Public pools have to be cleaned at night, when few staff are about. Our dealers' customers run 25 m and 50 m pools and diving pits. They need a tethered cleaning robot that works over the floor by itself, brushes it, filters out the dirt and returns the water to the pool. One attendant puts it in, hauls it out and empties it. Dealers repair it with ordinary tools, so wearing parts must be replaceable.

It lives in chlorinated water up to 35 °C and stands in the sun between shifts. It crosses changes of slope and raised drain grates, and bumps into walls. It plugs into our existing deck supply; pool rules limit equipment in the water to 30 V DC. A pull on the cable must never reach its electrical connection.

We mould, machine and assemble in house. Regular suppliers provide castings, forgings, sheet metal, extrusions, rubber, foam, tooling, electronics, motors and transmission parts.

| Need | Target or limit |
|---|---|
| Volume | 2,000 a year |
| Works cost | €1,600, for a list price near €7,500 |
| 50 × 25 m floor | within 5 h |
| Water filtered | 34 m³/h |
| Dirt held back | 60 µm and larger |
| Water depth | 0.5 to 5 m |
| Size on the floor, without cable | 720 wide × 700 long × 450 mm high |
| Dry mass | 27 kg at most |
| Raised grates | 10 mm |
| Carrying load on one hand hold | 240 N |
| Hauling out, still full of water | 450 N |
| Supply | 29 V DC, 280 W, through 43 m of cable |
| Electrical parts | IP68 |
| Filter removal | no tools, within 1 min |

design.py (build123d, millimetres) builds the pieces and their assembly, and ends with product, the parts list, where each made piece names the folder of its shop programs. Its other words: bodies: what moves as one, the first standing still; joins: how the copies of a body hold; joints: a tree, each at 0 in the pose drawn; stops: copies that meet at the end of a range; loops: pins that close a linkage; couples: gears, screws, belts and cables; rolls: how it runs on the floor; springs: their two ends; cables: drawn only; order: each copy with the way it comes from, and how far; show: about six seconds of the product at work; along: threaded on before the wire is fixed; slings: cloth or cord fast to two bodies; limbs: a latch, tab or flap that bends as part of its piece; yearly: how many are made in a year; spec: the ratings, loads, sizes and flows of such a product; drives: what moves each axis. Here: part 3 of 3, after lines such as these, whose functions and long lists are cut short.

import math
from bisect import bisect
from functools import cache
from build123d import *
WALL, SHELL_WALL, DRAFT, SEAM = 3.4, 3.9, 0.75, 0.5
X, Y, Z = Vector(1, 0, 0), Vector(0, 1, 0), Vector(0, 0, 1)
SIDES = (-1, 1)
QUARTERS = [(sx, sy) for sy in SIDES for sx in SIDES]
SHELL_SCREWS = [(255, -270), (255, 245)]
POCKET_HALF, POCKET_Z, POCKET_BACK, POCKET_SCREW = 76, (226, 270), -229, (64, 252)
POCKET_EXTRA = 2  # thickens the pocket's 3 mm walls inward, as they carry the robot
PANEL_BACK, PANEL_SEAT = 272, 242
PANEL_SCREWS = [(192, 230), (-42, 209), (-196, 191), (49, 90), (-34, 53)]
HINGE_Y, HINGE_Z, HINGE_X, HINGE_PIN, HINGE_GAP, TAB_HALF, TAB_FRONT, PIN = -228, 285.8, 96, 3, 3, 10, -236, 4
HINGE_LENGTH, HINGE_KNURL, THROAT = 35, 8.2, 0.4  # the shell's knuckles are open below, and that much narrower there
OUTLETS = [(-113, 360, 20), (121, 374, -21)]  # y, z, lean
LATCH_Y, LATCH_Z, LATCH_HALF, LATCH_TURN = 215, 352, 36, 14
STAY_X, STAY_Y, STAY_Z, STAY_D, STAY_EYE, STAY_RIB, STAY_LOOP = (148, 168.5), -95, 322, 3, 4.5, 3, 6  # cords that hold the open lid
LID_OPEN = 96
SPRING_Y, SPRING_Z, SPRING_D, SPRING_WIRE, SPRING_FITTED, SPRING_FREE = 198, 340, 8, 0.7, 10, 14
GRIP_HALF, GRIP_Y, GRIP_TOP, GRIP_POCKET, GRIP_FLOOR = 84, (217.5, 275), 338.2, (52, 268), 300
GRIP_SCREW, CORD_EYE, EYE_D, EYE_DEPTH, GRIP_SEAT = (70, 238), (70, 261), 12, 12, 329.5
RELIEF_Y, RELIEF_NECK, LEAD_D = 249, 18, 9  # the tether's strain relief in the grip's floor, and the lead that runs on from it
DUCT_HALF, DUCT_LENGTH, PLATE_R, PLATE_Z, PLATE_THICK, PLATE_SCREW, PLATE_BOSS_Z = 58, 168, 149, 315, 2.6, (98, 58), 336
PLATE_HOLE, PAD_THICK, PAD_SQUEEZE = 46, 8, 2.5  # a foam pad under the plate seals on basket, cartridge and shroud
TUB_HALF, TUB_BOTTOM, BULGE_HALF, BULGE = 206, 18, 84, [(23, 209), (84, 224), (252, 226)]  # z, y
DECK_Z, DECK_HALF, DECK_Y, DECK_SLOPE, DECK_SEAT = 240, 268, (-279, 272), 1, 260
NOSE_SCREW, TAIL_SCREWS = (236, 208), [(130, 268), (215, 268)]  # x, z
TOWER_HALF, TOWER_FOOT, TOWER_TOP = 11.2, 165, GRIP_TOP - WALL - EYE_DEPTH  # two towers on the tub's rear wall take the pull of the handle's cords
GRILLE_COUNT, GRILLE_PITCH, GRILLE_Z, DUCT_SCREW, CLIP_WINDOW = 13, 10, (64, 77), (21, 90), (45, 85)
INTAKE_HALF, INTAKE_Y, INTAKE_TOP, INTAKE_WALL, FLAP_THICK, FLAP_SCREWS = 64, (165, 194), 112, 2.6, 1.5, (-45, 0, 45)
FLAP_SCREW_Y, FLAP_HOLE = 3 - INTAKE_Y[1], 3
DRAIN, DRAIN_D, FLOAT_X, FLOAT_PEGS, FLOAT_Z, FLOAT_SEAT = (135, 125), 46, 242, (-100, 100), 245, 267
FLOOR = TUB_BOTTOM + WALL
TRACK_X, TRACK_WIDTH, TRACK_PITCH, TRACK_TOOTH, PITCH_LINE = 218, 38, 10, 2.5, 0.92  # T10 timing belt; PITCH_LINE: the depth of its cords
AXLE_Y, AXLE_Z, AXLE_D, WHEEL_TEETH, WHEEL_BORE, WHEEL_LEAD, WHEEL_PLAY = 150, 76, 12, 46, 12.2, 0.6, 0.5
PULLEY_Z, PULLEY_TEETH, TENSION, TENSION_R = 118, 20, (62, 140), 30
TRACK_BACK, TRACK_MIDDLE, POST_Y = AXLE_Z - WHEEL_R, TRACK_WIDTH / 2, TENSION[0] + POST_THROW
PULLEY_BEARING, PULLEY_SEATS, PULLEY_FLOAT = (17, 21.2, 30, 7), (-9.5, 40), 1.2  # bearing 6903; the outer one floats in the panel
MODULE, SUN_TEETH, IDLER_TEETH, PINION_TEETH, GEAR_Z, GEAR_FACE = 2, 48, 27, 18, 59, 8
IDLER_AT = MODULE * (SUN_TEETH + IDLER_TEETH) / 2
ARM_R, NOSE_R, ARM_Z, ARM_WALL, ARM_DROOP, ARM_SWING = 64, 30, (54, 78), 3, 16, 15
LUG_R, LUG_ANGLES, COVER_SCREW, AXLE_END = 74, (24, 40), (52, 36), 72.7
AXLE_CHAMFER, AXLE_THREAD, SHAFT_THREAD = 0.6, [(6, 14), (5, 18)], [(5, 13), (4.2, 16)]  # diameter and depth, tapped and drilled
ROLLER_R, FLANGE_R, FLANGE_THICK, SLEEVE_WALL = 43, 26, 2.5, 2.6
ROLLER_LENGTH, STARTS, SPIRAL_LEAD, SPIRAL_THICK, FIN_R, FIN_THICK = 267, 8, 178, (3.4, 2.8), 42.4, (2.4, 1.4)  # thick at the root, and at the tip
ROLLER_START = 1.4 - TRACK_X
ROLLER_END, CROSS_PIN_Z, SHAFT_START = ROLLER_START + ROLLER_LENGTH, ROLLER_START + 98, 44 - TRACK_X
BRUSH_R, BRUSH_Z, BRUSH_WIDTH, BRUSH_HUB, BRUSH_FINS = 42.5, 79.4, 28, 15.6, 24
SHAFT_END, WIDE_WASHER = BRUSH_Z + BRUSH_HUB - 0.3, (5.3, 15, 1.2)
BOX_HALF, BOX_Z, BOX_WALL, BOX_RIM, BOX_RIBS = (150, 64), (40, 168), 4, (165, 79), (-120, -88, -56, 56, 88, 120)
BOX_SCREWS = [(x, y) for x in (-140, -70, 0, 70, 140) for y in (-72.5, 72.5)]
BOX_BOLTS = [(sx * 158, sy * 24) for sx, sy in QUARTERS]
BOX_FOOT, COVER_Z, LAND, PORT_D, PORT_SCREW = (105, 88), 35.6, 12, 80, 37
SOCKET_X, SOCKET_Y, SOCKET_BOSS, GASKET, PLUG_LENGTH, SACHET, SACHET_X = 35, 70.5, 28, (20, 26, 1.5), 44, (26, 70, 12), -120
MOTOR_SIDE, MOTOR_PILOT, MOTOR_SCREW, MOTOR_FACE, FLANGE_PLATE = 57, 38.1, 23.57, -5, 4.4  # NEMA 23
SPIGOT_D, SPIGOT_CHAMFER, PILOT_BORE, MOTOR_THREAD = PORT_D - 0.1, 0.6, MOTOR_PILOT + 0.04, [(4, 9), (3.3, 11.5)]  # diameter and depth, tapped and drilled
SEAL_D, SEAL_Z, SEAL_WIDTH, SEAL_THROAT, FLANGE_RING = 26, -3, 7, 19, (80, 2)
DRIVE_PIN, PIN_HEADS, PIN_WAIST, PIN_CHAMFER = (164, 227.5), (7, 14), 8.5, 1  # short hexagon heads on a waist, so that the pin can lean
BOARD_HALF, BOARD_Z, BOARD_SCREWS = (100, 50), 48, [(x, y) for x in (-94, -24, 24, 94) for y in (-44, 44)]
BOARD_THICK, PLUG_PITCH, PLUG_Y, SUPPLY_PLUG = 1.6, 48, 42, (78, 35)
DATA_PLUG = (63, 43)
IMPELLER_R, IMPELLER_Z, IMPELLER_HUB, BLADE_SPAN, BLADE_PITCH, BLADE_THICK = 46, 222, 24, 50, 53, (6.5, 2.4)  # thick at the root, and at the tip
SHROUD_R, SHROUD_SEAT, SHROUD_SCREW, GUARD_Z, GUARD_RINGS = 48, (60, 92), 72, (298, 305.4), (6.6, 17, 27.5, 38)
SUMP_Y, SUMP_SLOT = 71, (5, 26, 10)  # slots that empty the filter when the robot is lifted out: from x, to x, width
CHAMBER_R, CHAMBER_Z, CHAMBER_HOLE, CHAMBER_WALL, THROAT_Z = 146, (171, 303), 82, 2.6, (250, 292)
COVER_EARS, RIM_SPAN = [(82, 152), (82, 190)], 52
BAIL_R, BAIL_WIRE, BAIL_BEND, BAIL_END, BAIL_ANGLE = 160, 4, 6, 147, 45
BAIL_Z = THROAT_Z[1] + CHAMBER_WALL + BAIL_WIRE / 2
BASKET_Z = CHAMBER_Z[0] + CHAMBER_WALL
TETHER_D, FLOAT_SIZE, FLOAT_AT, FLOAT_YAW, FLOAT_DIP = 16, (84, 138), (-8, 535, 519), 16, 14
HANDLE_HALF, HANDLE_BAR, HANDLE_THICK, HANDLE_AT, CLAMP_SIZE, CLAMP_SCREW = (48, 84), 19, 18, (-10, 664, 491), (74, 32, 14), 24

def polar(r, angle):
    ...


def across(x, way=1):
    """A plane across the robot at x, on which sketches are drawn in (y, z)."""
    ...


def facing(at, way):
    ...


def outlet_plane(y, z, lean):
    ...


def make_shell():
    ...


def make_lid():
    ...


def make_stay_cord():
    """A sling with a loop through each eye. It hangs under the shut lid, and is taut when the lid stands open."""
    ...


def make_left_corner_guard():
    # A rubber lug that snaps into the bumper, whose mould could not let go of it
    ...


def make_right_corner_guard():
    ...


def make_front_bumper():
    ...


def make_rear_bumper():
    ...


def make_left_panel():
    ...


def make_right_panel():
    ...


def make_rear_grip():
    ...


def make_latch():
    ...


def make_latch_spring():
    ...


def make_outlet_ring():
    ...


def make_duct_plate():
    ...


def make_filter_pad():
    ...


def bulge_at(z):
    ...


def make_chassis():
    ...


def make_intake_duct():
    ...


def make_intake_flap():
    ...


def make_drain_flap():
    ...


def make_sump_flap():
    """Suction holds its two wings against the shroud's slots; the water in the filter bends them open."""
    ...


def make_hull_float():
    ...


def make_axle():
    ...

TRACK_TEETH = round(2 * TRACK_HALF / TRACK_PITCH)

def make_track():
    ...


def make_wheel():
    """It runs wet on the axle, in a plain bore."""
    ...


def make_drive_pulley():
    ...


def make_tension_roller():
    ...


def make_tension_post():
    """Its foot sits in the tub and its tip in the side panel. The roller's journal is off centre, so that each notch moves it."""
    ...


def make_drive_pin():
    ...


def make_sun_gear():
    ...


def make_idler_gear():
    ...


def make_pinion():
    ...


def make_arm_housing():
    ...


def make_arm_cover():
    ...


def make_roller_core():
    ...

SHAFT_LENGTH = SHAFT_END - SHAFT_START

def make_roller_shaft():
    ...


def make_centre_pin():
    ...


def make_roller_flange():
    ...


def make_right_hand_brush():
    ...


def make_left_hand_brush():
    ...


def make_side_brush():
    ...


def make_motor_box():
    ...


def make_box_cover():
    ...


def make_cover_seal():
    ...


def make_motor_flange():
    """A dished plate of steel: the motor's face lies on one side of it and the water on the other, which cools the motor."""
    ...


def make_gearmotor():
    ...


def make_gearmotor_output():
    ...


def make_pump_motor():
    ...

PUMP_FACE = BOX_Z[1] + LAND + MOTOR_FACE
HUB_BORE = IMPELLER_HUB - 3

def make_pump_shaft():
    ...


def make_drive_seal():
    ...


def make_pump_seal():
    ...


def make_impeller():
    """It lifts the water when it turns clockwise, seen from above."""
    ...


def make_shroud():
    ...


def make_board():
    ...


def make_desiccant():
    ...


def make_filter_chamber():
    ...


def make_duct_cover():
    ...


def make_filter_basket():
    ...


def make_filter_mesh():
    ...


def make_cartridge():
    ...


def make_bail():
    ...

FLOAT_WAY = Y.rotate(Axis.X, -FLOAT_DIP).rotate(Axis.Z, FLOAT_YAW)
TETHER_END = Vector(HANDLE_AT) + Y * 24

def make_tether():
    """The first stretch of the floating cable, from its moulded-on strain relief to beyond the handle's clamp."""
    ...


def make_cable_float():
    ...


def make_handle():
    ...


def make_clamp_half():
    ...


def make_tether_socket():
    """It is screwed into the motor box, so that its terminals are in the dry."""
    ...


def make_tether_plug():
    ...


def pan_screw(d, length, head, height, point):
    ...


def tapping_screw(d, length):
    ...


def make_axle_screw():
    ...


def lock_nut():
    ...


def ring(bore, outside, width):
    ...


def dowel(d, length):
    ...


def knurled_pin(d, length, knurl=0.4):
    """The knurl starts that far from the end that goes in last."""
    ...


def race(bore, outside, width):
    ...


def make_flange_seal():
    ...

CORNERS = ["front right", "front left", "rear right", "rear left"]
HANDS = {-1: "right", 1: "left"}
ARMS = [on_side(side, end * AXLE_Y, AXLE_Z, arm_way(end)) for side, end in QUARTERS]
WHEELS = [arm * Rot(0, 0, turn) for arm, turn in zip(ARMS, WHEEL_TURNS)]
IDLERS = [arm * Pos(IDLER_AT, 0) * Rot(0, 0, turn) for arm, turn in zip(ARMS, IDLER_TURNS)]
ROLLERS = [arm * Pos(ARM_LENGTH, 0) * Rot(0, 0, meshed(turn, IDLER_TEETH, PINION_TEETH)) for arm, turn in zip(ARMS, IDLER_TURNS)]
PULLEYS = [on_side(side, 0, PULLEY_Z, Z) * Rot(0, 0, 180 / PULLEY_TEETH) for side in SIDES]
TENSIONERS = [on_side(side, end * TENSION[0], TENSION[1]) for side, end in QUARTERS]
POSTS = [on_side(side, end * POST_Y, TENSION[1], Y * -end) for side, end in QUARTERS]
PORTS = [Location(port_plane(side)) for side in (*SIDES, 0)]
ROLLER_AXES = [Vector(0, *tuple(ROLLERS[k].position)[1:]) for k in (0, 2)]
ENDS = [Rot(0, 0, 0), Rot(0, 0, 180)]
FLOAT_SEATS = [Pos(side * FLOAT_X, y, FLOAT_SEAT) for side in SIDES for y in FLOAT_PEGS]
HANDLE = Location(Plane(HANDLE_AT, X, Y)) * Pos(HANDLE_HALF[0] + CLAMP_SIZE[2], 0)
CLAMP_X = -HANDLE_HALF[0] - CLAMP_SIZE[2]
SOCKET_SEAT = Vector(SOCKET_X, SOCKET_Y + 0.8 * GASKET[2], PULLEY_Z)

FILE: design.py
SCREWS = {
    "Body screw": {
        **{f"{HANDS[side]} panel": [facing((side * (PANEL_SEAT + 3), y, z), X * side) for y, z in PANEL_SCREWS] for side in SIDES},
        "shell": [Pos(side * x, y, DECK_SEAT + 3) for x, y in SHELL_SCREWS for side in SIDES],
        "grip": [Pos(side * GRIP_SCREW[0], GRIP_SCREW[1], GRIP_SEAT + 3) for side in SIDES],
        "front bumper": [facing((side * NOSE_SCREW[0], DECK_Y[0] + 3.62, NOSE_SCREW[1]), Y) for side in SIDES],
        "rear bumper": [facing((side * x, DECK_Y[1] - 3.7, z), -Y) for x, z in TAIL_SCREWS for side in SIDES],
        "motor unit": [Pos(sx * BOX_FOOT[0], sy * BOX_FOOT[1], BOX_Z[0]) for sx, sy in QUARTERS],
        "floats": [seat * Pos(0, 0, WIDE_WASHER[2]) for seat in FLOAT_SEATS]},
    "Motor screw": {f"motor {k}": [port * facing((sx * MOTOR_SCREW, sy * MOTOR_SCREW, MOTOR_FACE - 5), -Z) for sx, sy in QUARTERS] for k, port in enumerate(PORTS, 1)},
    "Unit screw": {
        **{f"flange {k}": [port * Pos(sx * PORT_SCREW, sy * PORT_SCREW, FLANGE_PLATE) for sx, sy in QUARTERS] for k, port in enumerate(PORTS, 1)},
        "cover": [facing((x, y, COVER_Z), -Z) for x, y in BOX_SCREWS],
        "shroud": [Pos(side * SHROUD_SCREW, 0, BOX_Z[1] + LAND + 3) for side in SIDES],
        **{f"intake {k}": [end * facing((side * DUCT_SCREW[0], -bulge_at(DUCT_SCREW[1]), DUCT_SCREW[1]), -Y) for side in SIDES] for k, end in enumerate(ENDS, 1)},
        "plate": [facing((sx * PLATE_SCREW[0], sy * PLATE_SCREW[1], PLATE_BOSS_Z - PLATE_THICK), -Z) for sx, sy in QUARTERS],
        **{f"arm {k}": [arm * Pos(IDLER_AT, 0, ARM_Z[1] - 4)] for k, arm in enumerate(ARMS, 1)}},
    "Cover screw": {f"arm {k}": [arm * facing((COVER_SCREW[0], side * COVER_SCREW[1], ARM_Z[0]), -Z) for side in SIDES] for k, arm in enumerate(ARMS, 1)},
    "Small screw": {
        "flaps": [end * Pos(x, FLAP_SCREW_Y, INTAKE_TOP + FLAP_THICK - 0.2) for end in ENDS for x in FLAP_SCREWS],
        "board": [Pos(x, y, BOARD_Z + BOARD_THICK) for x, y in BOARD_SCREWS],
        "filter": [Pos(sx * x, sy * y, THROAT_Z[1] + CHAMBER_WALL) for x, y in COVER_EARS for sx, sy in QUARTERS]}}


def screw_places(kind):
    return [place for places in SCREWS[kind].values() for place in places]


def brush_places(hand):
    return [roller * Pos(0, 0, ROLLER_START) for roller, (side, end) in zip(ROLLERS, QUARTERS) if side * end == -hand]


def copies_of(part, places):
    return [place * part for place in places]


if __name__ == "__main__":
    pulley_seats = [pulley * Pos(0, 0, z) for pulley in PULLEYS for z in PULLEY_SEATS]
    motors = [port * Pos(0, 0, MOTOR_FACE) for port in PORTS]
    outputs = [pulley * Pos(0, 0, BOX_HALF[0] + LAND + MOTOR_FACE - TRACK_X) for pulley in PULLEYS]
    nuts = [facing((side * POCKET_SCREW[0], POCKET_BACK + 6.55, POCKET_SCREW[1]), Y) for side in SIDES]
    nuts += [HANDLE * facing((HANDLE_BAR - HANDLE_HALF[0] - 0.08, end * CLAMP_SCREW, 0), X) for end in SIDES] + [Pos(x, y, BOX_Z[0] + 4.1) for x, y in BOX_BOLTS]
    assembly = Compound(children=[
        make_chassis(),  # Chassis-1
        make_shell(),  # Shell-1
        make_left_panel(),  # Left panel-1
        make_right_panel(),  # Right panel-1
        make_front_bumper(),  # Front bumper-1
        make_left_corner_guard(),  # Left corner guard-1
        make_right_corner_guard(),  # Right corner guard-1
        make_rear_bumper(),  # Rear bumper-1
        make_rear_grip(),  # Rear grip-1
        make_lid(),  # Lid-1
        make_duct_plate(),  # Duct plate-1
        Pos(0, 0, PLATE_Z - PAD_THICK) * make_filter_pad(),  # Filter pad-1
        *copies_of(make_outlet_ring(), [Location(outlet_plane(*outlet)) for outlet in OUTLETS]),  # Outlet ring
        *copies_of(knurled_pin(HINGE_PIN, HINGE_LENGTH, HINGE_KNURL), [facing((side * (HINGE_X - HINGE_LENGTH / 2), HINGE_Y, HINGE_Z), X * side) for side in SIDES]),  # Hinge pin
        *copies_of(make_stay_cord(), [Pos(side * sum(STAY_X) / 2, STAY_Y, STAY_Z) for side in SIDES]),  # Stay cord
        Pos(0, LATCH_Y, LATCH_Z) * make_latch(),  # Latch-1
        facing((40, LATCH_Y, LATCH_Z), -X) * knurled_pin(PIN, 80),  # Latch pin-1
        Pos(0, SPRING_Y, SPRING_Z) * make_latch_spring(),  # Latch spring-1
        *copies_of(make_intake_duct(), ENDS),  # Intake duct
        *copies_of(make_intake_flap(), [end * Pos(0, 0, INTAKE_TOP) for end in ENDS]),  # Intake flap
        *copies_of(make_drain_flap(), [Pos(sx * DRAIN[0], sy * DRAIN[1], TUB_BOTTOM) for sx, sy in QUARTERS]),  # Drain flap
        *copies_of(make_hull_float(), [end * Pos(FLOAT_X, 0, FLOAT_Z) for end in ENDS]),  # Hull float
        *copies_of(make_axle(), [facing((0, end * AXLE_Y, AXLE_Z), X) for end in SIDES]),  # Axle
        *copies_of(make_track(), [Location(across(side * (TRACK_X + TRACK_MIDDLE) - TRACK_MIDDLE)) for side in SIDES]),  # Track
        *copies_of(make_wheel(), WHEELS),  # Wheel
        *copies_of(make_drive_pulley(), PULLEYS),  # Drive pulley
        *copies_of(race(*PULLEY_BEARING[:2], PULLEY_BEARING[3]), pulley_seats),  # Pulley bearing inner
        *copies_of(race(PULLEY_BEARING[1] + 0.6, *PULLEY_BEARING[2:]), pulley_seats),  # Pulley bearing outer
        *copies_of(make_drive_pin(), [pulley * Pos(0, 0, DRIVE_PIN[0] - TRACK_X) for pulley in PULLEYS]),  # Drive pin
        *copies_of(make_tension_post(), POSTS),  # Tension post
        *copies_of(make_tension_roller(), TENSIONERS),  # Tension roller
        *copies_of(make_arm_housing(), ARMS),  # Arm housing
        *copies_of(make_arm_cover(), ARMS),  # Arm cover
        *copies_of(ring(6.4, 18, 1.6), [arm * Pos(0, 0, AXLE_END) for arm in ARMS]),  # Axle washer
        *copies_of(make_axle_screw(), [arm * Pos(0, 0, AXLE_END + 1.6) for arm in ARMS]),  # Axle screw
        *copies_of(make_sun_gear(), [wheel * Pos(0, 0, GEAR_Z) for wheel in WHEELS]),  # Sun gear
        *copies_of(make_idler_gear(), [idler * Pos(0, 0, GEAR_Z) for idler in IDLERS]),  # Idler gear
        *copies_of(make_pinion(), [roller * Pos(0, 0, GEAR_Z) for roller in ROLLERS]),  # Pinion
        *copies_of(make_roller_shaft(), [roller * Pos(0, 0, SHAFT_START) for roller in ROLLERS]),  # Roller shaft
        *copies_of(make_roller_core(), [roller * Pos(0, 0, ROLLER_START) for roller in ROLLERS]),  # Roller core
        *copies_of(dowel(PIN, 45), [roller * facing((-22.5, 0, CROSS_PIN_Z), X) for roller in ROLLERS]),  # Cross pin
        *copies_of(make_roller_flange(), [roller * Pos(0, 0, ROLLER_END) for roller in ROLLERS] + [facing(axis - X * FLANGE_THICK / 2, X) for axis in ROLLER_AXES]),  # Roller flange
        *copies_of(make_centre_pin(), [facing(axis, X) for axis in ROLLER_AXES]),  # Centre pin
        *copies_of(make_right_hand_brush(), brush_places(1)),  # Right-hand brush
        *copies_of(make_left_hand_brush(), brush_places(-1)),  # Left-hand brush
        *copies_of(make_side_brush(), [roller * Pos(0, 0, BRUSH_Z) for roller in ROLLERS]),  # Side brush
        *copies_of(ring(*WIDE_WASHER), [roller * Pos(0, 0, SHAFT_END) for roller in ROLLERS] + FLOAT_SEATS),  # Wide washer
        *copies_of(pan_screw(5, 12, 9.5, 3.7, 0.6), [roller * Pos(0, 0, SHAFT_END + WIDE_WASHER[2]) for roller in ROLLERS]),  # Brush screw
        make_motor_box(),  # Motor box-1
        make_box_cover(),  # Box cover-1
        Pos(0, 0, BOX_Z[0] - 0.9) * make_cover_seal(),  # Cover seal-1
        *copies_of(make_motor_flange(), PORTS),  # Motor flange
        *copies_of(make_flange_seal(), [port * Pos(0, 0, -0.375 * FLANGE_RING[1]) for port in PORTS]),  # Flange seal
        *copies_of(make_gearmotor(), motors[:2]),  # Gearmotor
        *copies_of(make_gearmotor_output(), outputs),  # Gearmotor output
        *copies_of(make_drive_seal(), [port * Pos(0, 0, SEAL_Z) for port in PORTS[:2]]),  # Drive seal
        motors[2] * make_pump_motor(),  # Pump motor-1
        motors[2] * make_pump_shaft(),  # Pump shaft-1
        PORTS[2] * Pos(0, 0, SEAL_Z) * make_pump_seal(),  # Pump seal-1
        Pos(0, 0, IMPELLER_Z) * make_impeller(),  # Impeller-1
        Pos(0, 0, IMPELLER_Z + IMPELLER_HUB) * pan_screw(4, 12, 8, 3.1, 0.5),  # Impeller screw-1
        make_shroud(),  # Shroud-1
        *copies_of(make_sump_flap(), [Pos(0, end * SUMP_Y, BOX_Z[1]) for end in SIDES]),  # Sump flap
        Pos(0, 0, BOARD_Z) * make_board(),  # Control board-1
        Pos(SACHET_X, 0, BOX_Z[0]) * make_desiccant(),  # Desiccant-1
        facing((SOCKET_X, SOCKET_Y - 0.1 * GASKET[2], PULLEY_Z), Y) * ring(*GASKET),  # Socket gasket-1
        facing(SOCKET_SEAT, Y) * make_tether_socket(),  # Tether socket-1
        facing(SOCKET_SEAT, Y) * make_tether_plug(),  # Tether plug-1
        make_filter_chamber(),  # Filter chamber-1
        *copies_of(make_duct_cover(), ENDS),  # Duct cover
        make_filter_basket(),  # Filter basket-1
        make_filter_mesh(),  # Filter mesh-1
        Pos(0, 0, BASKET_Z + 3) * make_cartridge(),  # Cartridge-1
        Pos(0, 0, BAIL_Z) * Rot(0, 0, BAIL_ANGLE) * make_bail(),  # Bail-1
        make_tether(),  # Tether-1
        facing(FLOAT_AT, FLOAT_WAY) * make_cable_float(),  # Cable float-1
        HANDLE * make_handle(),  # Handle-1
        *copies_of(make_clamp_half(), [HANDLE * Location(Plane((CLAMP_X, 0, 0), Y, X * side)) for side in SIDES]),  # Clamp half
        *copies_of(pan_screw(5, 55, 9.5, 3.7, 0.6), [HANDLE * facing((CLAMP_X - CLAMP_SIZE[2], end * CLAMP_SCREW, 0), -X) for end in SIDES]),  # Clamp bolt
        *copies_of(pan_screw(5, 16, 9.5, 3.7, 0.6), [facing((side * POCKET_SCREW[0], POCKET_BACK - POCKET_EXTRA, POCKET_SCREW[1]), -Y) for side in SIDES]),  # Grip bolt
        *copies_of(pan_screw(5, 16, 9.5, 3.7, 0.6), [facing((x, y, COVER_Z), -Z) for x, y in BOX_BOLTS]),  # Box bolt
        *copies_of(lock_nut(), nuts),  # Lock nut
        *copies_of(pan_screw(4, 12, 8, 3.1, 0.5), screw_places("Motor screw")),  # Motor screw
        *copies_of(tapping_screw(4.8, 16), screw_places("Body screw")),  # Body screw
        *copies_of(tapping_screw(4.2, 16), screw_places("Unit screw")),  # Unit screw
        *copies_of(tapping_screw(3.5, 13), screw_places("Cover screw")),  # Cover screw
        *copies_of(tapping_screw(2.9, 9.5), screw_places("Small screw")),  # Small screw
    ])


def made(name, material, finish, **more):
    return {name: {"folder": name.lower().replace(" ", "_").replace("-", "_"), "material": material, "finish": finish, **more}}


def bought(name, what, **more):
    return {name: {"bought": what, **more}}


def thread(male, d, pitch, start, end):
    return {"male": male, "d": d, "pitch": pitch, "from": start, "to": end}


def named(name, *numbers):
    return [f"{name}-{k}" for k in numbers]


def screws(kind, use):
    uses = [name for name, places in SCREWS[kind].items() for _ in places]
    return [f"{kind}-{k}" for k, name in enumerate(uses, 1) if name == use]


def brush(k):
    side, end = QUARTERS[k - 1]
    return ("Right" if side * end < 0 else "Left") + f"-hand brush-{1 + (end > 0)}"


def put(copies, way=None, travel=30, **more):
    copies = [copies] if isinstance(copies, str) else copies
    return {"put": copies, **({"from": list(way), "travel": travel} if way else {}), **more}


def hinge(name, on, at, axis=X, **more):
    return {"name": name, "type": "hinge", "on": on, "moves": name, "at": list(at), "axis": list(axis), **more}


def cable(d, finish, *stops):
    return {"d": d, "finish": finish, "through": [[body, list(at), list(Vector(way).normalized())] for body, at, way in stops]}


def motor_steps(k, out, seal, parts):
    return {"group": f"motor {k}", "steps": [put(f"Motor flange-{k}"), put(seal, -out, 15), put(parts, -out, 90), put(screws("Motor screw", f"motor {k}"), -out), put(f"Flange seal-{k}", -out, 150)]}


def bearing(name, k):
    return [f"{name} bearing inner-{k}", f"{name} bearing outer-{k}"]


def arm_steps(k):
    out = X * QUARTERS[k - 1][0]
    pin_way = (ROLLERS[k - 1] * Pos(1, 0, 0)).position - ROLLERS[k - 1].position
    return {"group": f"arm {k}", "steps": [
        put(f"Arm housing-{k}"), put(f"Sun gear-{k}", -out, 50), put(f"Pinion-{k}", -out), put(f"Idler gear-{k}", -out), put(f"Arm cover-{k}", -out, 50),
        put(screws("Cover screw", f"arm {k}"), -out), put(screws("Unit screw", f"arm {k}"), out), put(f"Roller shaft-{k}", out, 290), put(f"Roller flange-{k}", -out, 240),
        put(f"Roller core-{k}", -out, 240), put(f"Cross pin-{k}", pin_way, 50), put(brush(k), -out, ROLLER_LENGTH + 20),
        put(f"Side brush-{k}", out), put(f"Wide washer-{k}", out), put(f"Brush screw-{k}", out)]}


def track_steps(side):
    """With the tension rollers out, the track is slack enough to be laid over wheels and pulley."""
    out, n = X * side, (side + 3) // 2
    return [put(bearing("Pulley", 2 * n - 1), out, 20), put(f"Drive pin-{n}", out, 80), put(f"Drive pulley-{n}", out, 70), put(bearing("Pulley", 2 * n), out, 20),
            put(named("Wheel", n, n + 2), out, 90), put(f"Track-{n}", in_place="wound"), put(named("Tension post", n, n + 2), out, 90), put(named("Tension roller", n, n + 2), out, 90)]


def lead(d, finish, *stops):
    """A cable within the hull."""
    return cable(d, finish, *[("hull", at, way) for at, way in stops])


def drive_lead(d, side, end):
    """From a gear motor to its plug, in a loop that lets the cover be laid beside the box."""
    out = X * side
    stops = [((PLUG_PITCH, 20, PULLEY_Z + 20), (side, 2 * end, 2)), ((72, 45, 148), out), ((110, 46, 148), out), ((128, 46, 130), -Z), ((128, 46, 102), -Z), ((110, 46, 84), -out),
             ((66, 46, 84), -out), ((PLUG_PITCH, PLUG_Y, 64), -Z), ((PLUG_PITCH, PLUG_Y, BOARD_TOP), -Z)]
    return lead(d, "black rubber", *[((side * x, end * y, z), way) for (x, y, z), way in stops])


def pump_lead(d, end):
    """From the pump motor to its plug, in a meander."""
    bends = [((-16, 156), -X), ((-32, 140), -Z), ((-16, 124), X), ((0, 124), X), ((15, 109), -Z), ((0, 94), -X), ((-16, 94), -X), ((-31, 79), -Z), ((-16, 64), X)]
    return lead(d, "black rubber", ((0, end * 28, 156), Y * end), *[((x, end * 44, z), way) for (x, z), way in bends], ((0, end * PLUG_Y, BOARD_TOP), -Z))


def fit_arm(k):
    out = X * QUARTERS[k - 1][0]
    return [arm_steps(k), put(f"@arm {k}", out, 340), put(f"Axle washer-{k}", out), put(f"Axle screw-{k}", out)]


YELLOW, BLACK, WHITE, BLUE, STEEL = "#f4a816 plastic", "#1c1d20 plastic", "#ecebe4 plastic", "#2459b8 plastic", "stainless steel"
GEARMOTOR = "brushless planetary gear motor 24 V 30 W, 50:1, NEMA 23, Hall sensors, hexagon socket output"
PUMP_MOTOR = "brushless motor 24 V 130 W, 2800 rpm, NEMA 23, Hall sensors, stainless shaft"
BELT = f"endless polyurethane timing belt T10 x {TRACK_TEETH * TRACK_PITCH}, {TRACK_WIDTH} wide, aramid cords, K6 guide, ground yellow backing"
NUMBERED = list(enumerate(CORNERS, 1))
DRIVES = [(1, "right"), (2, "left")]
FILTER_LIFT, FLAP_OPEN, WHEEL_SPEED = 250, 70, 157
FILTER = ["Filter chamber-1", *named("Duct cover", 1, 2), *screws("Small screw", "filter"), "Filter basket-1", "Filter mesh-1", "Cartridge-1"]
CORD_ENDS = [(HANDLE * Pos(11 - HANDLE_HALF[0], end * (HANDLE_HALF[1] - 11), 0)).position for end in SIDES]
# The handle's two cords are equally long, and shorter than the tether beside them, so that they take the pull.
CORD_SAG = [[((-10, 520, 385), (0.2, 1, 0.25)), ((22, 624, 470), (0, 0.3, 1)), ((20, 634, 535), (0, 0.3, 1))],
            [((58, 400, 268), (0, 1, -0.7)), ((40, 520, 256), (0, 1, 0.7)), ((22, 612, 385), (0, 0.5, 1))]]
BOARD_TOP, FLAP_ROOT = BOARD_Z + BOARD_THICK, 7 - INTAKE_Y[1]
OPENED = {"latch": LATCH_TURN, "lid": LID_OPEN}

product = {
    "name": "Wave 200 XL commercial pool cleaner",
    "yearly": 2000,
    "pieces": {
        **made("Chassis", "ASA", YELLOW), **made("Shell", "ASA", YELLOW), **made("Left panel", "ASA", YELLOW), **made("Right panel", "ASA", YELLOW),
        **made("Front bumper", "PP", BLACK), **made("Rear bumper", "PP", BLACK), **made("Rear grip", "PP", BLACK),
        **made("Left corner guard", "rubber EPDM", "black rubber"), **made("Right corner guard", "rubber EPDM", "black rubber"),
        **made("Lid", "ASA", YELLOW), **made("Duct plate", "ASA", BLACK), **made("Outlet ring", "ASA", BLACK),
        **made("Latch", "acetal (POM)", BLACK), **made("Latch spring", "stainless steel 304", STEEL),
        **made("Intake duct", "ASA", BLACK), **made("Intake flap", "silicone", WHITE, flexible=True), **made("Drain flap", "rubber EPDM", "black rubber"),
        **made("Sump flap", "rubber EPDM", "black rubber"), **made("Hull float", "foam", WHITE), **made("Filter pad", "foam", BLACK),
        **made("Axle", "stainless steel 316", STEEL, threads=[thread(False, 6, 1, [0, 0, end * (TRACK_X + AXLE_END)], [0, 0, end * (TRACK_X + AXLE_END - AXLE_THREAD[0][1])]) for end in SIDES]),
        **bought("Track", BELT, material="TPU", finish="#e3cf1c plastic", grams=260), **made("Wheel", "acetal (POM)", BLACK), **made("Drive pulley", "acetal (POM)", WHITE),
        **made("Drive pin", "stainless steel 316", STEEL), **made("Tension roller", "acetal (POM)", WHITE), **made("Tension post", "ASA", BLACK),
        **made("Arm housing", "ASA", YELLOW), **made("Arm cover", "ASA", YELLOW),
        **made("Sun gear", "acetal (POM)", WHITE), **made("Idler gear", "acetal (POM)", WHITE), **made("Pinion", "acetal (POM)", BLACK),
        **made("Roller shaft", "stainless steel 316", STEEL, threads=[thread(False, 5, 0.8, [0, 0, SHAFT_LENGTH], [0, 0, SHAFT_LENGTH - SHAFT_THREAD[0][1]])]),
        **made("Roller core", "PVC", "#55585c plastic"), **made("Roller flange", "acetal (POM)", BLACK), **made("Centre pin", "stainless steel 316", STEEL),
        **made("Right-hand brush", "TPE", BLACK), **made("Left-hand brush", "TPE", BLACK), **made("Side brush", "TPE", BLACK),
        **made("Motor box", "PP-GF30", BLACK, threads=[thread(False, 20, 1.5, *[[SOCKET_X, SOCKET_Y - depth, PULLEY_Z] for depth in (0, 11)])]), **made("Box cover", "PP-GF30", BLACK),
        **made("Motor flange", "stainless steel 316", STEEL, threads=[
            thread(False, 4, 0.7, *[[sx * MOTOR_SCREW, sy * MOTOR_SCREW, MOTOR_FACE + depth] for depth in (0, MOTOR_THREAD[0][1])]) for sx, sy in QUARTERS]),
        **made("Impeller", "PP-GF30", "#e8dca8 plastic"), **made("Shroud", "PP", BLACK), **made("Control board", "FR4", "green"),
        **made("Filter chamber", "PP", "clear"), **made("Duct cover", "PP", BLACK), **made("Filter basket", "PP", BLACK),
        **made("Bail", "stainless steel 316", STEEL, flexible=True),
        **made("Cable float", "foam", BLUE), **made("Handle", "PP", BLACK), **made("Clamp half", "PP", BLACK),
        **bought("Gearmotor", GEARMOTOR, material="steel", finish="black paint", grams=1720), **bought("Gearmotor output", GEARMOTOR, material="stainless steel 316", finish=STEEL, grams=75),
        **bought("Pump motor", PUMP_MOTOR, material="steel", finish="black paint", grams=1230),
        **bought("Pump shaft", PUMP_MOTOR, material="stainless steel 316", finish=STEEL, grams=65,
                 threads=[thread(False, 4, 0.7, [0, 0, IMPELLER_Z - PUMP_FACE + HUB_BORE], [0, 0, IMPELLER_Z - PUMP_FACE + HUB_BORE - 12])]),
        **bought("Drive seal", "double-lip pressure shaft seal 15 x 26 x 7, 1.5 bar, stainless spring", material="rubber FKM", finish="black rubber", grams=5),
        **bought("Pump seal", "double-lip pressure shaft seal 10 x 26 x 7, 1.5 bar at 3000 rpm, stainless spring", material="rubber FKM", finish="black rubber", grams=6),
        **bought("Flange seal", "ORING 80x2", material="rubber EPDM"), **bought("Cover seal", "O-ring 260 x 3", material="rubber EPDM", finish="black rubber", grams=7),
        **{f"Pulley bearing {part}": {"bought": "polymer ball bearing 6903, 17 x 30 x 7, acetal rings and glass balls", "material": "acetal (POM)", "finish": WHITE, "grams": grams}
           for part, grams in (("inner", 1.5), ("outer", 4))},
        **bought("Filter mesh", "polyester filter mesh sleeve, 400 micron", material="fabric", finish=WHITE, grams=15),
        **bought("Cartridge", "pleated polyester filter cartridge 209 x 172 x 133, 50 micron", material="felt", finish=WHITE, grams=320),
        **bought("Desiccant", "silica gel sachet 20 g", material="fabric", finish="#c9a06a plastic", grams=20),
        **bought("Socket gasket", "flat gasket 20 x 26 x 1.5", material="rubber EPDM", finish="black rubber", grams=0.4),
        **bought("Stay cord", "braided polyester cord 3 mm, knotted", material="fabric", finish=BLACK, grams=2),
        **bought("Tether socket", "IP68 bulkhead socket M20, keyed, 4 poles, 30 V DC 25 A", material="PA6", finish=BLACK, grams=25,
                 threads=[thread(True, 20, 1.5, [0, 0, 0], [0, 0, -12]), thread(True, 24, 1.5, [0, 0, 4], [0, 0, 18])]),
        **bought("Tether plug", "IP68 power plug moulded on the tether, keyed, 4 poles, 30 V DC 25 A, with coupling nut M24 x 1.5", material="PA6", finish=BLACK, grams=25,
                 threads=[thread(False, 24, 1.5, [0, 0, 6], [0, 0, 18])]),
        **bought("Tether", "floating cable 16 mm, 2 x 2.5 + 2 x 0.5 mm2, foamed jacket, moulded-on strain relief", material="rubber", finish=BLUE, grams=85),
        **bought("Hinge pin", "knurled pin 3 x 35, A4", material="stainless steel 316", finish=STEEL, grams=2),
        **bought("Latch pin", "pin 4 x 80 with a knurled end, A4", material="stainless steel 316", finish=STEEL, grams=8),
        **bought("Axle washer", "washer ISO 7093 M6, A4", material="stainless steel 316", finish=STEEL, grams=3),
        **bought("Wide washer", "washer ISO 7093 M5, A4", material="stainless steel 316", finish=STEEL, grams=1.5),
        **{name: {"bought": what, "material": "stainless steel 316", "finish": STEEL} for name, what in (
            ("Axle screw", "ISO7380 M6x12 with locking patch"), ("Brush screw", "ISO7045 M5x12 with locking patch"), ("Impeller screw", "ISO7045 M4x12 with locking patch"),
            ("Motor screw", "ISO7045 M4x12 with locking patch"), ("Box bolt", "ISO7045 M5x16"), ("Cross pin", "ISO2338 4x45"), ("Clamp bolt", "ISO7045 M5x55"),
            ("Grip bolt", "ISO7045 M5x16"), ("Lock nut", "ISO7040 M5"), ("Body screw", "TAPPING 4.8x16"), ("Unit screw", "TAPPING 4.2x16"),
            ("Cover screw", "TAPPING 3.5x13"), ("Small screw", "TAPPING 2.9x9.5"))}},
    "bodies": {
        "hull": ["Chassis-1"],
        **{f"{hand} pulley": [f"Drive pulley-{n}", f"Drive pin-{n}", f"Gearmotor output-{n}", *named("Pulley bearing inner", 2 * n - 1, 2 * n)] for n, hand in DRIVES},
        **{f"{c} wheel": [f"Wheel-{k}", f"Sun gear-{k}"] for k, c in NUMBERED},
        **{f"{c} tensioner": [f"Tension roller-{k}"] for k, c in NUMBERED},
        **{f"{c} arm": [f"Arm housing-{k}", f"Arm cover-{k}", *screws("Cover screw", f"arm {k}"), *screws("Unit screw", f"arm {k}")] for k, c in NUMBERED},
        **{f"{c} idler": [f"Idler gear-{k}"] for k, c in NUMBERED},
        **{f"{c} roller": [*[f"{name}-{k}" for name in ("Pinion", "Roller shaft", "Roller core", "Cross pin", "Roller flange", "Side brush", "Wide washer", "Brush screw")], brush(k),
                           *([f"Centre pin-{(k + 1) // 2}", f"Roller flange-{4 + (k + 1) // 2}"] if k % 2 else [])] for k, c in NUMBERED},
        "impeller": ["Impeller-1", "Pump shaft-1", "Impeller screw-1"],
        "lid": ["Lid-1", "Duct plate-1", "Filter pad-1", *named("Hinge pin", 1, 2), *named("Outlet ring", 1, 2), *screws("Unit screw", "plate"), "Latch pin-1", "Latch spring-1"],
        "latch": ["Latch-1"],
        "bail": ["Bail-1"],
        "filter": FILTER},
    "joins": [
        *[[f"Hinge pin-{n}", "Lid-1", "press"] for n in (1, 2)], ["Latch pin-1", "Lid-1", "press"], ["Filter pad-1", "Duct plate-1", "glue"],
        *[[f"Outlet ring-{n}", "Lid-1", "glue"] for n in (1, 2)], *[[f"Drain flap-{k}", "Chassis-1", "snap"] for k, _ in NUMBERED],
        *[[f"Sump flap-{n}", "Shroud-1", "snap"] for n in (1, 2)],
        *[[f"Pulley bearing inner-{k}", f"Drive pulley-{(k + 1) // 2}", "press"] for k in range(1, 5)],
        *[[f"Drive seal-{n}", f"Motor flange-{n}", "press"] for n in (1, 2)], ["Pump seal-1", "Motor flange-3", "press"],
        *[[f"{hand.title()} corner guard-1", "Front bumper-1", "snap"] for hand in HANDS.values()],
        ["Tether-1", "Rear grip-1", "snap"],
        ["Cable float-1", "Tether-1", "press"], *[[f"Clamp half-{n}", "Tether-1", "clamp"] for n in (1, 2)], ["Desiccant-1", "Box cover-1", "press"],
        ["Filter basket-1", "Filter chamber-1", "rests"], ["Cartridge-1", "Filter basket-1", "rests"],
        ["Filter mesh-1", "Filter basket-1", "press"]],
    "slings": [[f"Stay cord-{n}", "hull", "lid"] for n in (1, 2)],  # tied through the eyes of shell and lid
    "joints": [
        *[hinge(f"{hand} pulley", "hull", PULLEYS[n - 1].position) for n, hand in DRIVES],
        *[hinge(f"{c} arm", "hull", ARMS[k - 1].position, range=[-ARM_SWING, ARM_SWING], holds_by="load") for k, c in NUMBERED],
        *[hinge(f"{c} wheel", f"{c} arm", ARMS[k - 1].position) for k, c in NUMBERED],  # a wheel runs on the axle, and carries its arm's cover
        *[hinge(f"{c} tensioner", "hull", TENSIONERS[k - 1].position) for k, c in NUMBERED],
        *[hinge(f"{c} idler", f"{c} arm", IDLERS[k - 1].position) for k, c in NUMBERED],
        *[hinge(f"{c} roller", f"{c} arm", ROLLERS[k - 1].position) for k, c in NUMBERED],
        hinge("impeller", "hull", (0, 0, IMPELLER_Z), -Z),
        hinge("lid", "hull", (0, HINGE_Y, HINGE_Z), range=[0, LID_OPEN], after={"latch": LATCH_TURN}, holds_by="hand"),
        hinge("latch", "lid", (0, LATCH_Y, LATCH_Z), range=[0, LATCH_TURN]),
        {**hinge("filter", "hull", (0, 0, CHAMBER_Z[0]), Z, range=[0, FILTER_LIFT], after=OPENED, comes_out=True, holds_by="hand"), "type": "slide"},
        hinge("bail", "filter", (0, 0, BAIL_Z), (*polar(1, BAIL_ANGLE), 0), range=[0, 180], after=OPENED, holds_by="hand")],
    "limbs": [{"name": f"{name} flap", "of": f"Intake flap-{n}", "box": [[-INTAKE_HALF - 1, FLAP_ROOT, -1], [INTAKE_HALF + 1, 2 - INTAKE_Y[0], FLAP_THICK + 1]],
               "at": [0, -end * FLAP_ROOT, INTAKE_TOP + FLAP_THICK], "axis": [-end, 0, 0], "range": [0, FLAP_OPEN]} for n, name, end in ((1, "front", -1), (2, "rear", 1))],
    "stops": [{"joint": f"{c} arm", "at": way * ARM_SWING, "between": [f"Arm housing-{k}", "Right panel-1" if k % 2 else "Left panel-1"]} for k, c in NUMBERED for way in SIDES]
    + [{"joint": "latch", "at": LATCH_TURN, "between": ["Latch-1", "Lid-1"]}],
    "loops": [{"between": [f"{end} right roller", f"{end} left roller"], "at": list(axis), "axis": list(X)} for end, axis in zip(("front", "rear"), ROLLER_AXES)],

    "couples": [
        *[{"follows": joint, "drive": f"front {hand} wheel", "between": [copy, f"Wheel-{n}"], "belt": f"Track-{n}", "crossed": "Tension" in copy} for n, hand in DRIVES for joint, copy in (
            (f"{hand} pulley", f"Drive pulley-{n}"), (f"rear {hand} wheel", f"Wheel-{n + 2}"), (f"front {hand} tensioner", f"Tension roller-{n}"), (f"rear {hand} tensioner", f"Tension roller-{n + 2}"))],
        *[{"follows": f"{c} idler", "drive": f"{c} wheel", "ratio": -SUN_TEETH / IDLER_TEETH, "between": [f"Idler gear-{k}", f"Sun gear-{k}"]} for k, c in NUMBERED],
        *[{"follows": f"{c} roller", "drive": f"{c} idler", "ratio": -IDLER_TEETH / PINION_TEETH, "between": [f"Pinion-{k}", f"Idler gear-{k}"]} for k, c in NUMBERED]],
    "springs": [{"copy": "Latch spring-1", "from": ["lid", [0, SPRING_Y, SPRING_Z]], "to": ["latch", [0, SPRING_Y, SPRING_Z + SPRING_FITTED]]}],
    "drives": [
        # Each gear motor turns its pulley with 2.6 N m, and the track takes that to both wheels
        *[{"joint": f"front {hand} wheel", "by": [f"Gearmotor-{n}", f"Gearmotor output-{n}"], "rated": 6, "peak": 12, "speed": WHEEL_SPEED} for n, hand in DRIVES],
        {"joint": "impeller", "by": ["Pump motor-1", "Pump shaft-1"], "rated": 0.44, "peak": 0.8, "speed": 16800}],
    "rolls": {"along": [0, -1, 0], "wheels": [[f"front {hand} wheel", f"Wheel-{n}"] for n, hand in DRIVES]},  # it runs on its two tracks
    # Rails: 29 V from the caddy's supply, 9.5 A running and held to 9.6 A in all by U3, which slows the pump, through tether, plug and socket (25 A) to J1 (30 A) and fuse F1 (20 A).
    # Right track motor (1.5 A, 3 A peak): bridge Q1 to Q9, plug J2; its Hall sensors: J5. Left track motor: Q19 to Q27, chopped by U6, J4 and J7.
    # Pump motor (6.4 A, 10 A peak): bridge Q10 to Q18, plug J3; its Hall sensors: J6. Processor U3, gyro and compass U4 and a thermistor sit on the board.
    # The console speaks over the tether's data pair and J9 to U5, and stops all drives by cutting the 29 V.
    "cables": [
        cable(TETHER_D, BLUE, ("hull", TETHER_END, Y), ("hull", (-22, 770, 494), (-0.2, 1, 0.15)), ("hull", (-48, 930, 544), (-0.1, 1, 0.3))),
        *[cable(5, "black rubber", ("hull", (side * CORD_EYE[0], CORD_EYE[1], TOWER_TOP - WALL), Z), ("hull", (side * CORD_EYE[0], CORD_EYE[1], GRIP_TOP - 2), Z),
                ("hull", (side * CORD_EYE[0], CORD_EYE[1] + 20, GRIP_TOP + 14), Y), *[("hull", *stop) for stop in sag], ("hull", end - Y * 10, Y), ("hull", end + Y * 10, Y))
          for side, end, sag in zip(SIDES, CORD_ENDS, CORD_SAG)],
        lead(LEAD_D, "black rubber", ((0, RELIEF_Y, GRIP_FLOOR - 16), -Z), ((20, 269, 255), (1, 1, 0)), ((42, 281, 253), (1, 0.15, 0)), ((66, 283, 253), X), ((94, 255, 253), -Y), ((98, 212, 253), -Y),
             ((102, 182, 223), -Z), ((102, 176, 170), -Z), ((92, 158, 128), (-0.6, -0.7, -0.6)), ((63, 144, PULLEY_Z), -X), (SOCKET_SEAT + Y * PLUG_LENGTH, -Y)),
        lead(6, "red rubber", (SOCKET_SEAT - Y * 18 + Z * 2, -Y), ((55, 34, 120), X), ((116, 34, 118), X), ((135, 34, 99), -Z), ((116, 34, 80), -X), ((98, 34, 80), -X), ((*SUPPLY_PLUG, 60), -Z), ((*SUPPLY_PLUG, BOARD_TOP), -Z)),
        lead(3, "black rubber", (SOCKET_SEAT - Y * 18 - Z * 4, -Y), ((48, 41, 112), X), ((104, 41, 110), X), ((120, 41, 92), -Z), ((104, 41, 74), -X), ((77, 42, 74), -X), ((*DATA_PLUG, 60), -Z), ((*DATA_PLUG, BOARD_TOP), -Z)),
        *[drive_lead(d, side, end) for side in SIDES for d, end in ((5, -1), (4, 1))], pump_lead(5, -1), pump_lead(4, 1)],
    "order": [
        put("Chassis-1"), put(named("Drain flap", 1, 2, 3, 4), -Z, 15), put(named("Intake duct", 1, 2), Z, 260),
        put(screws("Unit screw", "intake 1"), -Y), put(screws("Unit screw", "intake 2"), Y), put(named("Intake flap", 1, 2), Z, 170), put(screws("Small screw", "flaps"), Z, 170), put(named("Axle", 1, 2), X, 600),
        *[motor_steps(n, X * side, f"Drive seal-{n}", [f"Gearmotor-{n}", f"Gearmotor output-{n}"]) for n, side in enumerate(SIDES, 1)],
        motor_steps(3, Z, "Pump seal-1", ["Pump motor-1", "Pump shaft-1"]),
        {"group": "cover", "steps": [put("Box cover-1"), put("Cover seal-1", Z), put("Control board-1", Z), put(screws("Small screw", "board"), Z), put("Desiccant-1", Z)]},
        {"group": "shroud", "steps": [put("Shroud-1"), put(named("Sump flap", 1, 2), -Z, 15)]},
        {"group": "motor unit", "steps": [
            put("Motor box-1"), *[step for k, out in enumerate((-X, X, Z), 1) for step in (put(f"@motor {k}", out, 150), put(screws("Unit screw", f"flange {k}"), out))],
            put("Socket gasket-1", Y), put("Tether socket-1", Y), put("@cover", -Z), put(screws("Unit screw", "cover"), -Z), put(named("Box bolt", 1, 2, 3, 4), -Z), put(named("Lock nut", 5, 6, 7, 8), Z, 12),
            put("Impeller-1", Z), put("Impeller screw-1", Z), put("@shroud", Z, 100), put(screws("Unit screw", "shroud"), Z, 150)]},
        put("@motor unit", Z, 280), put(screws("Body screw", "motor unit"), Z, 280), *track_steps(-1), *track_steps(1),
        *[step for n in (1, 2) for step in (*fit_arm(2 * n - 1), put(f"Centre pin-{n}", X, 60), put(f"Roller flange-{4 + n}", X, 60), *fit_arm(2 * n))],
        put("Front bumper-1", -Y, 120), put(["Left corner guard-1", "Right corner guard-1"], -Y, 90), put(named("Grip bolt", 1, 2), -Y, 80), put(named("Lock nut", 1, 2), Y, 15), put(screws("Body screw", "front bumper"), Y, 25),
        put("Rear bumper-1", Y, 60), put(screws("Body screw", "rear bumper"), -Y, 25),
        {"group": "grip", "steps": [put("Rear grip-1"), put("Tether-1", -Y, 50)]}, put("@grip", Z, 100), put(screws("Body screw", "grip"), Z), put("Tether plug-1", Y, 20),
        put(named("Hull float", 1, 2), Z, 100), put(named("Wide washer", 5, 6, 7, 8), Z, 60), put(screws("Body screw", "floats"), Z, 60),
        *[step for side in SIDES for step in (put(f"{HANDS[side].title()} panel-1", X * side, 100), put(screws("Body screw", f"{HANDS[side]} panel"), X * side, 80))],
        {"group": "basket", "steps": [put("Filter basket-1"), put("Filter mesh-1", -Z, 120)]},
        {"group": "filter", "steps": [put("Filter chamber-1"), put("Duct cover-1", -Y, 80), put("Duct cover-2", Y, 80), put(screws("Small screw", "filter"), Z), put("Bail-1", Z), put("@basket", Z, 150), put("Cartridge-1", Z, 150)]},
        put("@filter", Z, 260),
        {"group": "lid", "steps": [put("Lid-1"), *[put(f"Outlet ring-{n}", outlet_plane(*outlet).z_dir, 40) for n, outlet in enumerate(OUTLETS, 1)], put("Duct plate-1", -Z, 70),
                                   put(screws("Unit screw", "plate"), -Z, 50), put("Filter pad-1", -Z)]},
        {"group": "top", "steps": [put("Shell-1"), put("@lid", Z, 100), put("Hinge pin-1", X, 40), put("Hinge pin-2", -X, 40), put(named("Stay cord", 1, 2), in_place="tied"),
                                   put("Latch spring-1", Z), put("Latch-1", Y, 50), put("Latch pin-1", X, 90)]},
        put("@top", Z, 160), put(screws("Body screw", "shell"), Z, 110), put("Cable float-1", along="Tether-1"),
        put("Clamp half-1", -X), put("Clamp half-2", X), put(named("Clamp bolt", 1, 2), -X, 70), put("Handle-1", X, 50), put(named("Lock nut", 3, 4), X, 15)],
    "show": [
        {"move": {"impeller": 360, "front flap": FLAP_OPEN, "rear flap": FLAP_OPEN}, "seconds": 0.3},
        {"move": {"roll": 330, "impeller": 2160}, "seconds": 1.6, "steady": True},
        {"move": {"roll": 440, "impeller": 2700, "front right arm": -ARM_SWING, "front left arm": -ARM_SWING}, "seconds": 0.5, "steady": True},
        {"move": {"roll": 300, "impeller": 3420, "front right arm": 0, "front left arm": 0, "rear right arm": ARM_SWING, "rear left arm": ARM_SWING}, "seconds": 0.7, "steady": True},
        {"move": {"roll": 150, "impeller": 4200, "rear right arm": 0, "rear left arm": 0}, "seconds": 0.7, "steady": True},
        {"move": {"latch": LATCH_TURN, "front flap": 0, "rear flap": 0}, "seconds": 0.3}, {"move": {"lid": LID_OPEN}, "seconds": 0.9},
        {"move": {"bail": 90}, "seconds": 0.4}, {"move": {"filter": FILTER_LIFT}, "seconds": 0.8}],
    "spec": {"grams": 24000, "volts": 29, "watts": 280, "ip": 68,  # IP68 is the motor unit with its cable, and the hull floods
             "loads": [{"on": "Front bumper-1", "newtons": 240, "way": list(Z), "at": [0, POCKET_BACK - 12, POCKET_Z[1] - POCKET_EXTRA]},  # carried by its grip
                       {"on": "Chassis-1", "newtons": 450, "way": [0, 0.81, 0.58], "at": [*CORD_EYE, TOWER_TOP]}],  # hauled out full of water, all on one cord
             "flows": [{"of": "water", "bar": 0.06, "in": [0, end * sum(INTAKE_Y) / 2, FLOOR + 5], "out": [0, y, z - 8], "open": {f"{name} flap": FLAP_OPEN}, "bore": 12}
                       for name, end, (y, z, _) in zip(("front", "rear"), SIDES, OUTLETS)]},
}
